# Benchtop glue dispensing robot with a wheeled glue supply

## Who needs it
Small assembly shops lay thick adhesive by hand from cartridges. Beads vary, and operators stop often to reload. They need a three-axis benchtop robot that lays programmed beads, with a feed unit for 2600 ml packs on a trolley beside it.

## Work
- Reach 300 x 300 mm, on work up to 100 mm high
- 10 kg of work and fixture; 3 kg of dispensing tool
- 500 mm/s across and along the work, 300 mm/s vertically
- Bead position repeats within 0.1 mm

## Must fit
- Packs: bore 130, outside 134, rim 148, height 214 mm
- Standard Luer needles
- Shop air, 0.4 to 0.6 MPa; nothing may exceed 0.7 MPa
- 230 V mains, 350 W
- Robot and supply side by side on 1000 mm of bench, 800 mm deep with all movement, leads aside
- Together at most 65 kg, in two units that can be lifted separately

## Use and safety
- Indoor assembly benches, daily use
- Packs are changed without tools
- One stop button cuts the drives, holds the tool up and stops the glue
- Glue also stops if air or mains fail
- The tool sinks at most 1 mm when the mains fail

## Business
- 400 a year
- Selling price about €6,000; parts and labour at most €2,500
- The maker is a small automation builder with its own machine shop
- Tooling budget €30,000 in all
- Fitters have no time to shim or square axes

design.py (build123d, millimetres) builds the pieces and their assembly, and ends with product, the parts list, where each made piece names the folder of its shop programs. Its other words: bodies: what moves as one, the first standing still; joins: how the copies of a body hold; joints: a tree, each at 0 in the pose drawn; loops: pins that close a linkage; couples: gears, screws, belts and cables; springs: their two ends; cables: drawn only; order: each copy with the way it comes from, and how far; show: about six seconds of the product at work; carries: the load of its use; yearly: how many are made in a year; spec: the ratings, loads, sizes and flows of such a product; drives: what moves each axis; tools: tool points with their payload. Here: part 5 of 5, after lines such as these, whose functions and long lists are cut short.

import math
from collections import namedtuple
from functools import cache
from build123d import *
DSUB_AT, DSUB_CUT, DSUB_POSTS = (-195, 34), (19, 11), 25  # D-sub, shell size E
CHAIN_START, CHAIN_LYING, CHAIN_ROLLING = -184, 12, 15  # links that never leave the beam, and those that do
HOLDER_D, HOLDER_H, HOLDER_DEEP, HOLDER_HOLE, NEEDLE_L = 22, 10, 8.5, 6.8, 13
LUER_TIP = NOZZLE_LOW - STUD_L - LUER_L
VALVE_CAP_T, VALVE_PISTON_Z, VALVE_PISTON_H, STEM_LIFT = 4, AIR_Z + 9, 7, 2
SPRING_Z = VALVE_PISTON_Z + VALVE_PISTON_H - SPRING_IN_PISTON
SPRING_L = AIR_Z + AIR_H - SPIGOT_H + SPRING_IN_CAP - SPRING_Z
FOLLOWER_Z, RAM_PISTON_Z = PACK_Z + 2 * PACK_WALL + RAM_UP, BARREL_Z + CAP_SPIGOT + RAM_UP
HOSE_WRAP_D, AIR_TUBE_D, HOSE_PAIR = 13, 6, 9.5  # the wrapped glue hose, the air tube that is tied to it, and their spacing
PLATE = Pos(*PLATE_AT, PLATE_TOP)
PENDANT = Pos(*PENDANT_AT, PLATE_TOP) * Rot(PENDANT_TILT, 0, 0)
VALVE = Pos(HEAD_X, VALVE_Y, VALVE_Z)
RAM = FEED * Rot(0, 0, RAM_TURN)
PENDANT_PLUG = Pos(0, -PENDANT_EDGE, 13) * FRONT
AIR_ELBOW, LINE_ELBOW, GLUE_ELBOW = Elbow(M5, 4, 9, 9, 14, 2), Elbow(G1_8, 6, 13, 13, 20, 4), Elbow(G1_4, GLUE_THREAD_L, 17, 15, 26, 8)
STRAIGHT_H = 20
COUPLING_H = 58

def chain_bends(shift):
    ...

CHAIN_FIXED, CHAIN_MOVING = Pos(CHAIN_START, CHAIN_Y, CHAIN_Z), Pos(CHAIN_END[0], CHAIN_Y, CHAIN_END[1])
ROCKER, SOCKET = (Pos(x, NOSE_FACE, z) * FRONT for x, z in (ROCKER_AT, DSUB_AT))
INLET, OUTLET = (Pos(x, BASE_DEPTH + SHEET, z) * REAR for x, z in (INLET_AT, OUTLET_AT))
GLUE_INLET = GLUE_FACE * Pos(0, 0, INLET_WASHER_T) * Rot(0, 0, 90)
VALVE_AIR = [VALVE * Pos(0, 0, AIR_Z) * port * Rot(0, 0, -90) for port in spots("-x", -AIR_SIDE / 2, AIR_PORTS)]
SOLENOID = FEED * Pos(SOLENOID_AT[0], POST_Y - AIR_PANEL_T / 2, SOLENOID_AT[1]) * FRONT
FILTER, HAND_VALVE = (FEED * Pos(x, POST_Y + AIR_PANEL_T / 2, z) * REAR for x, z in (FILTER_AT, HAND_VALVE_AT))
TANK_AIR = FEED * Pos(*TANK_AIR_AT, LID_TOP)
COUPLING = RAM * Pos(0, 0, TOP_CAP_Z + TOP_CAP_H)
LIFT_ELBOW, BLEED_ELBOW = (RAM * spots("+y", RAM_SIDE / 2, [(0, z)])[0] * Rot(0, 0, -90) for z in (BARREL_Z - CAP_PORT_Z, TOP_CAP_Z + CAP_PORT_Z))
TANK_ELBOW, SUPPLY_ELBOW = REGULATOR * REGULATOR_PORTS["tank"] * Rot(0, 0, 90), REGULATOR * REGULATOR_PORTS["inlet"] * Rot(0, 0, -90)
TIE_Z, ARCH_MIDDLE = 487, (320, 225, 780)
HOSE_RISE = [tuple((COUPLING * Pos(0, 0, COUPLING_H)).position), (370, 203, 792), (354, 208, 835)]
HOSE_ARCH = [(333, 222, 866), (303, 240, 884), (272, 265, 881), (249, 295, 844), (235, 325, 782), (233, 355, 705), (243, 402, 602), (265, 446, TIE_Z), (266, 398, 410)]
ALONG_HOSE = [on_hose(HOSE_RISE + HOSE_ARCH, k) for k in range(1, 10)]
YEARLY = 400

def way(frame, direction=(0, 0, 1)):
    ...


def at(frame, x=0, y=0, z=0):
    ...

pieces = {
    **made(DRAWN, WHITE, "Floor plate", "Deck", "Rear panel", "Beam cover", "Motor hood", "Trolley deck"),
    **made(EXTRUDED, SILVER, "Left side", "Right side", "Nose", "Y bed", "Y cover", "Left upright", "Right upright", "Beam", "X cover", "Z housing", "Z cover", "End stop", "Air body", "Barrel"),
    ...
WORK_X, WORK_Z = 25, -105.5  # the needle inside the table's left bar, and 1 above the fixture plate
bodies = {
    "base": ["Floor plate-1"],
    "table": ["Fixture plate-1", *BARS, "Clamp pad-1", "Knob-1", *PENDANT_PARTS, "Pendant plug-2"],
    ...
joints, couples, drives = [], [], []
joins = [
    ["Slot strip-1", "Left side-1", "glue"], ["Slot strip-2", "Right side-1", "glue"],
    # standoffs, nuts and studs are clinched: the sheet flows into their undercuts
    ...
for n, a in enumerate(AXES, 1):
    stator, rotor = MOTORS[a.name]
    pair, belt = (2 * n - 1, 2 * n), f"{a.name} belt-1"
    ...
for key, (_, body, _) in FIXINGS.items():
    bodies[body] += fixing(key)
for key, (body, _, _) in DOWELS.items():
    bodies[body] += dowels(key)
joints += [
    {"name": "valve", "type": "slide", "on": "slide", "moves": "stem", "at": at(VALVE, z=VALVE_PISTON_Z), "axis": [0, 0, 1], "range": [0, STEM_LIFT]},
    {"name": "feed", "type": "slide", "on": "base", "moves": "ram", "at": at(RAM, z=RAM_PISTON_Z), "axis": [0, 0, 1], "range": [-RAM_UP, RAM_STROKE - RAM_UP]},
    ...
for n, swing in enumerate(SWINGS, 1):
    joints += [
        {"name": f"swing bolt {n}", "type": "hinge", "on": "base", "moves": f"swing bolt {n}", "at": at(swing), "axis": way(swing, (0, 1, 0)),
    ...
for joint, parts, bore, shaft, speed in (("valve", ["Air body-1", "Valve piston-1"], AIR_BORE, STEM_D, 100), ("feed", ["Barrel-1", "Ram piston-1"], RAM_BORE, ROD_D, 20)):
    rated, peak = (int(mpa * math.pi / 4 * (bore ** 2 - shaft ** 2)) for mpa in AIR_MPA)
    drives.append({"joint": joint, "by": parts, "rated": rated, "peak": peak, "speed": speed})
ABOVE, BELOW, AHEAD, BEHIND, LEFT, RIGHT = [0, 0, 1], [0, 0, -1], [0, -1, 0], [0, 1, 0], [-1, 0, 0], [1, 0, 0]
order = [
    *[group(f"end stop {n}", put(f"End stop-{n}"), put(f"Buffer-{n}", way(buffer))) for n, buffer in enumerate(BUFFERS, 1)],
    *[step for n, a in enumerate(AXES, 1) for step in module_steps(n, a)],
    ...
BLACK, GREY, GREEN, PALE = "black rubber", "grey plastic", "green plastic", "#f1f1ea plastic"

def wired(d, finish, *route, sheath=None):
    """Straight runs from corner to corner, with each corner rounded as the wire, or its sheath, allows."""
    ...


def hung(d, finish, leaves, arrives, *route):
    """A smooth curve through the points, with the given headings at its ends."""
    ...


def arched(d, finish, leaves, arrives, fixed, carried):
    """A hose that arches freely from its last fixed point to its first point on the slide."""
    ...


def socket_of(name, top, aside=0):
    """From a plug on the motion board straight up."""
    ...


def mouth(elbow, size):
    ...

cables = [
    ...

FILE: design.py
    wired(4, GREY, at(SOCKET, z=-9), (DSUB_AT[0], 2, DSUB_AT[1]), (-35, 2, 33), (-35, 55, 33), (-35, 55, 63), *socket_of("pendant", 63)[::-1]),
]

HOSE_LOOP = [(320, 375, 310), (380, 370, 220), (450, 355, 250), (430, 340, 330), (310, 335, 340)]  # behind the tank
HOSE_BRIDGE, ARCH_UP = [(255, 335, 378), (214, 330, 450)], (-0.5, 0, 0.85)
HOSE_FALL, ARCH_DOWN = [(-88, 310, 518), (-124, 303, 461)], (-0.55, 0, -0.85)
cables += [
    arched(12, BLACK, ABOVE, BELOW, HOSE_RISE + HOSE_ARCH + HOSE_LOOP + HOSE_BRIDGE, [*HOSE_FALL, mouth(GLUE_INLET, GLUE_ELBOW)]),
    arched(HOSE_WRAP_D, PALE, (-5, 4, 5), BELOW, HOSE_ARCH + HOSE_LOOP + HOSE_BRIDGE, [*HOSE_FALL, mouth(GLUE_INLET, GLUE_ELBOW)]),  # its spiral wrap
    hung(AIR_TUBE_D, BLACK, ABOVE, ABOVE, mouth(SUPPLY_ELBOW, LINE_ELBOW), (366, 220, 745), *[at(frame, HOSE_PAIR) for frame in ALONG_HOSE],
         (267.5, 436, TIE_Z + 5), (273, 402, 425), (290, 345, 335), (262, 330, 280), (297, 335, 208), (320, 375, 135), (322, 428, 102), (322, 457, 140),
         at(HAND_VALVE, -5, 58, 12)),
    *[arched(4, BLACK, ABOVE, BELOW, [at(SOLENOID, x, 28, 9), (365 + x, 385, 300), (300, 329, 333 + z), *[Vector(p) + (0, -8, z) for p in HOSE_BRIDGE]],
             [Vector(HOSE_FALL[0]) + (0, -8, z), (-122, 325 + x, 478), (-152, 330 + x, 455), mouth(elbow, AIR_ELBOW)])
      for x, z, elbow in zip((-6, 6), (-4, 0), VALVE_AIR)],
    hung(6, BLACK, BELOW, BELOW, mouth(TANK_ELBOW, LINE_ELBOW), (340, 247, 545), (352, 261, 460), at(TANK_AIR, z=STRAIGHT_H)),
    hung(6, BLACK, ABOVE, ABOVE, mouth(LIFT_ELBOW, LINE_ELBOW), (408, 256, 440), (425, 315, 400), (440, 385, 270), (430, 410, 130), (385, 445, 86), (342, 470, 125), at(HAND_VALVE, 5, 58, 28)),
    hung(6, BLACK, BELOW, ABOVE, at(FILTER, -25, 46, 21), (399, 485, 120), (391, 455, 100), (382.5, 425, 120), at(SOLENOID, -4.5, -26, 9)),
    hung(6, BLACK, LEFT, LEFT, at(FILTER, -31, 30, 21), at(HAND_VALVE, 28, 40, 21)),
    hung(5, "black plastic", BEHIND, RIGHT, at(OUTLET, z=32), (160, 625, 30), (258, 580, 8), (258, 440, 8), (256, 360, 35), (262, 325, 72), (284, 321, 98), (306, 338, 120), (300, 400, 175), at(SOLENOID, -62, 0, 12)),
    hung(5, PALE, way(PENDANT * PENDANT_PLUG), BEHIND, "table", at(PENDANT * PENDANT_PLUG, z=52), "base", (-6, -10, 146), (-15, -55, 108), (-24, -78, 56), (-25, -136, 4),
         (-50, -200, 3), (-140, -200, 3), (-176, -140, 6), at(SOCKET, z=52)),
]

# ---------------------------------------------------------------- show
CHAIN_SOLVED = (0, CHAIN_ROLLING - 2)


def traverse(start, end, seconds, **others):
    count, drawn = math.ceil(abs(end - start) / 15), chain_bends(0)
    steps = []
    for k in range(1, count + 1):
        x = start + (end - start) * k / count
        links = {f"chain {i + 1}": bend - drawn[i] for i, bend in enumerate(chain_bends(x)) if i not in CHAIN_SOLVED}
        steps.append({"move": {"X": x, **links, **{name: a + (b - a) * k / count for name, (a, b) in others.items()}}, "seconds": seconds / count, "steady": True})
    return steps


show = [
    {"move": {"vent": 90}, "seconds": 0.3},
    *traverse(0, WORK_X, 0.7, Y=(0, 230)),
    {"move": {"Z": WORK_Z}, "seconds": 0.6},
    {"move": {"valve": STEM_LIFT}, "seconds": 0.1},
    {"move": {"Y": 120, "feed": -2}, "seconds": 0.7},
    *traverse(WORK_X, 70, 0.4),
    {"move": {"Y": 230, "feed": -4}, "seconds": 0.7},
    {"move": {"valve": 0}, "seconds": 0.1},
    {"move": {"Z": 0}, "seconds": 0.6},
    *traverse(70, 265, 0.9),
    {"move": {"Z": WORK_Z}, "seconds": 0.6},
    {"move": {"valve": STEM_LIFT}, "seconds": 0.1},
    {"move": {"Y": 120, "feed": -6}, "seconds": 0.7},
    {"move": {"valve": 0}, "seconds": 0.1},
    {"move": {"Z": 0}, "seconds": 0.6},
    *traverse(265, 0, 1.1, Y=(120, 0)),
]

product = {
    "name": "Benchtop glue dispensing robot with feed trolley",
    "yearly": YEARLY,
    "pieces": pieces,
    "bodies": bodies,
    "joins": joins,
    "joints": joints,
    "loops": [{"between": [f"chain {CHAIN_ROLLING}", "head"], "at": at(CHAIN_MOVING), "axis": [0, 1, 0]}],
    "couples": couples,
    "drives": drives,
    "springs": [{"copy": "Valve spring-1", "from": ["stem", at(VALVE, z=SPRING_Z)], "to": ["slide", at(VALVE, z=SPRING_Z + SPRING_L)]}],
    "tools": [{"on": "Needle-1", "at": at(VALVE, z=LUER_TIP - NEEDLE_L), "payload_kg": 3}, {"on": "Fixture plate-1", "at": at(PLATE), "payload_kg": 10}],
    "cables": cables,
    "order": order,
    "show": show,
    "carries": [{"on": ["Fixture plate-1"], "newtons": 100}, {"on": ["Valve plate-1"], "newtons": 30}],
    "spec": {
        "grams": 57500,
        "volts": 230,
        "watts": 350,
        "loads": [{"in": "Tank shell-1", "bar": 7}, {"in": "Barrel-1", "bar": 7}],  # the highest allowed; the relief valve is fully open at 6
        "flows": [
            {"of": "glue", "bar": 6.4, "in": at(RAM, z=FOLLOWER_Z + 4), "out": at(COUPLING, z=COUPLING_H - 2), "bore": 6},
            {"of": "glue", "bar": 6.4, "in": at(GLUE_INLET, GLUE_ELBOW.arm - 2, 0, GLUE_ELBOW.high), "out": at(VALVE, z=LUER_TIP + 1),
             "open": {"valve": STEM_LIFT}, "shut": {"valve": 0}, "bore": 0.8},
        ],
    },
}
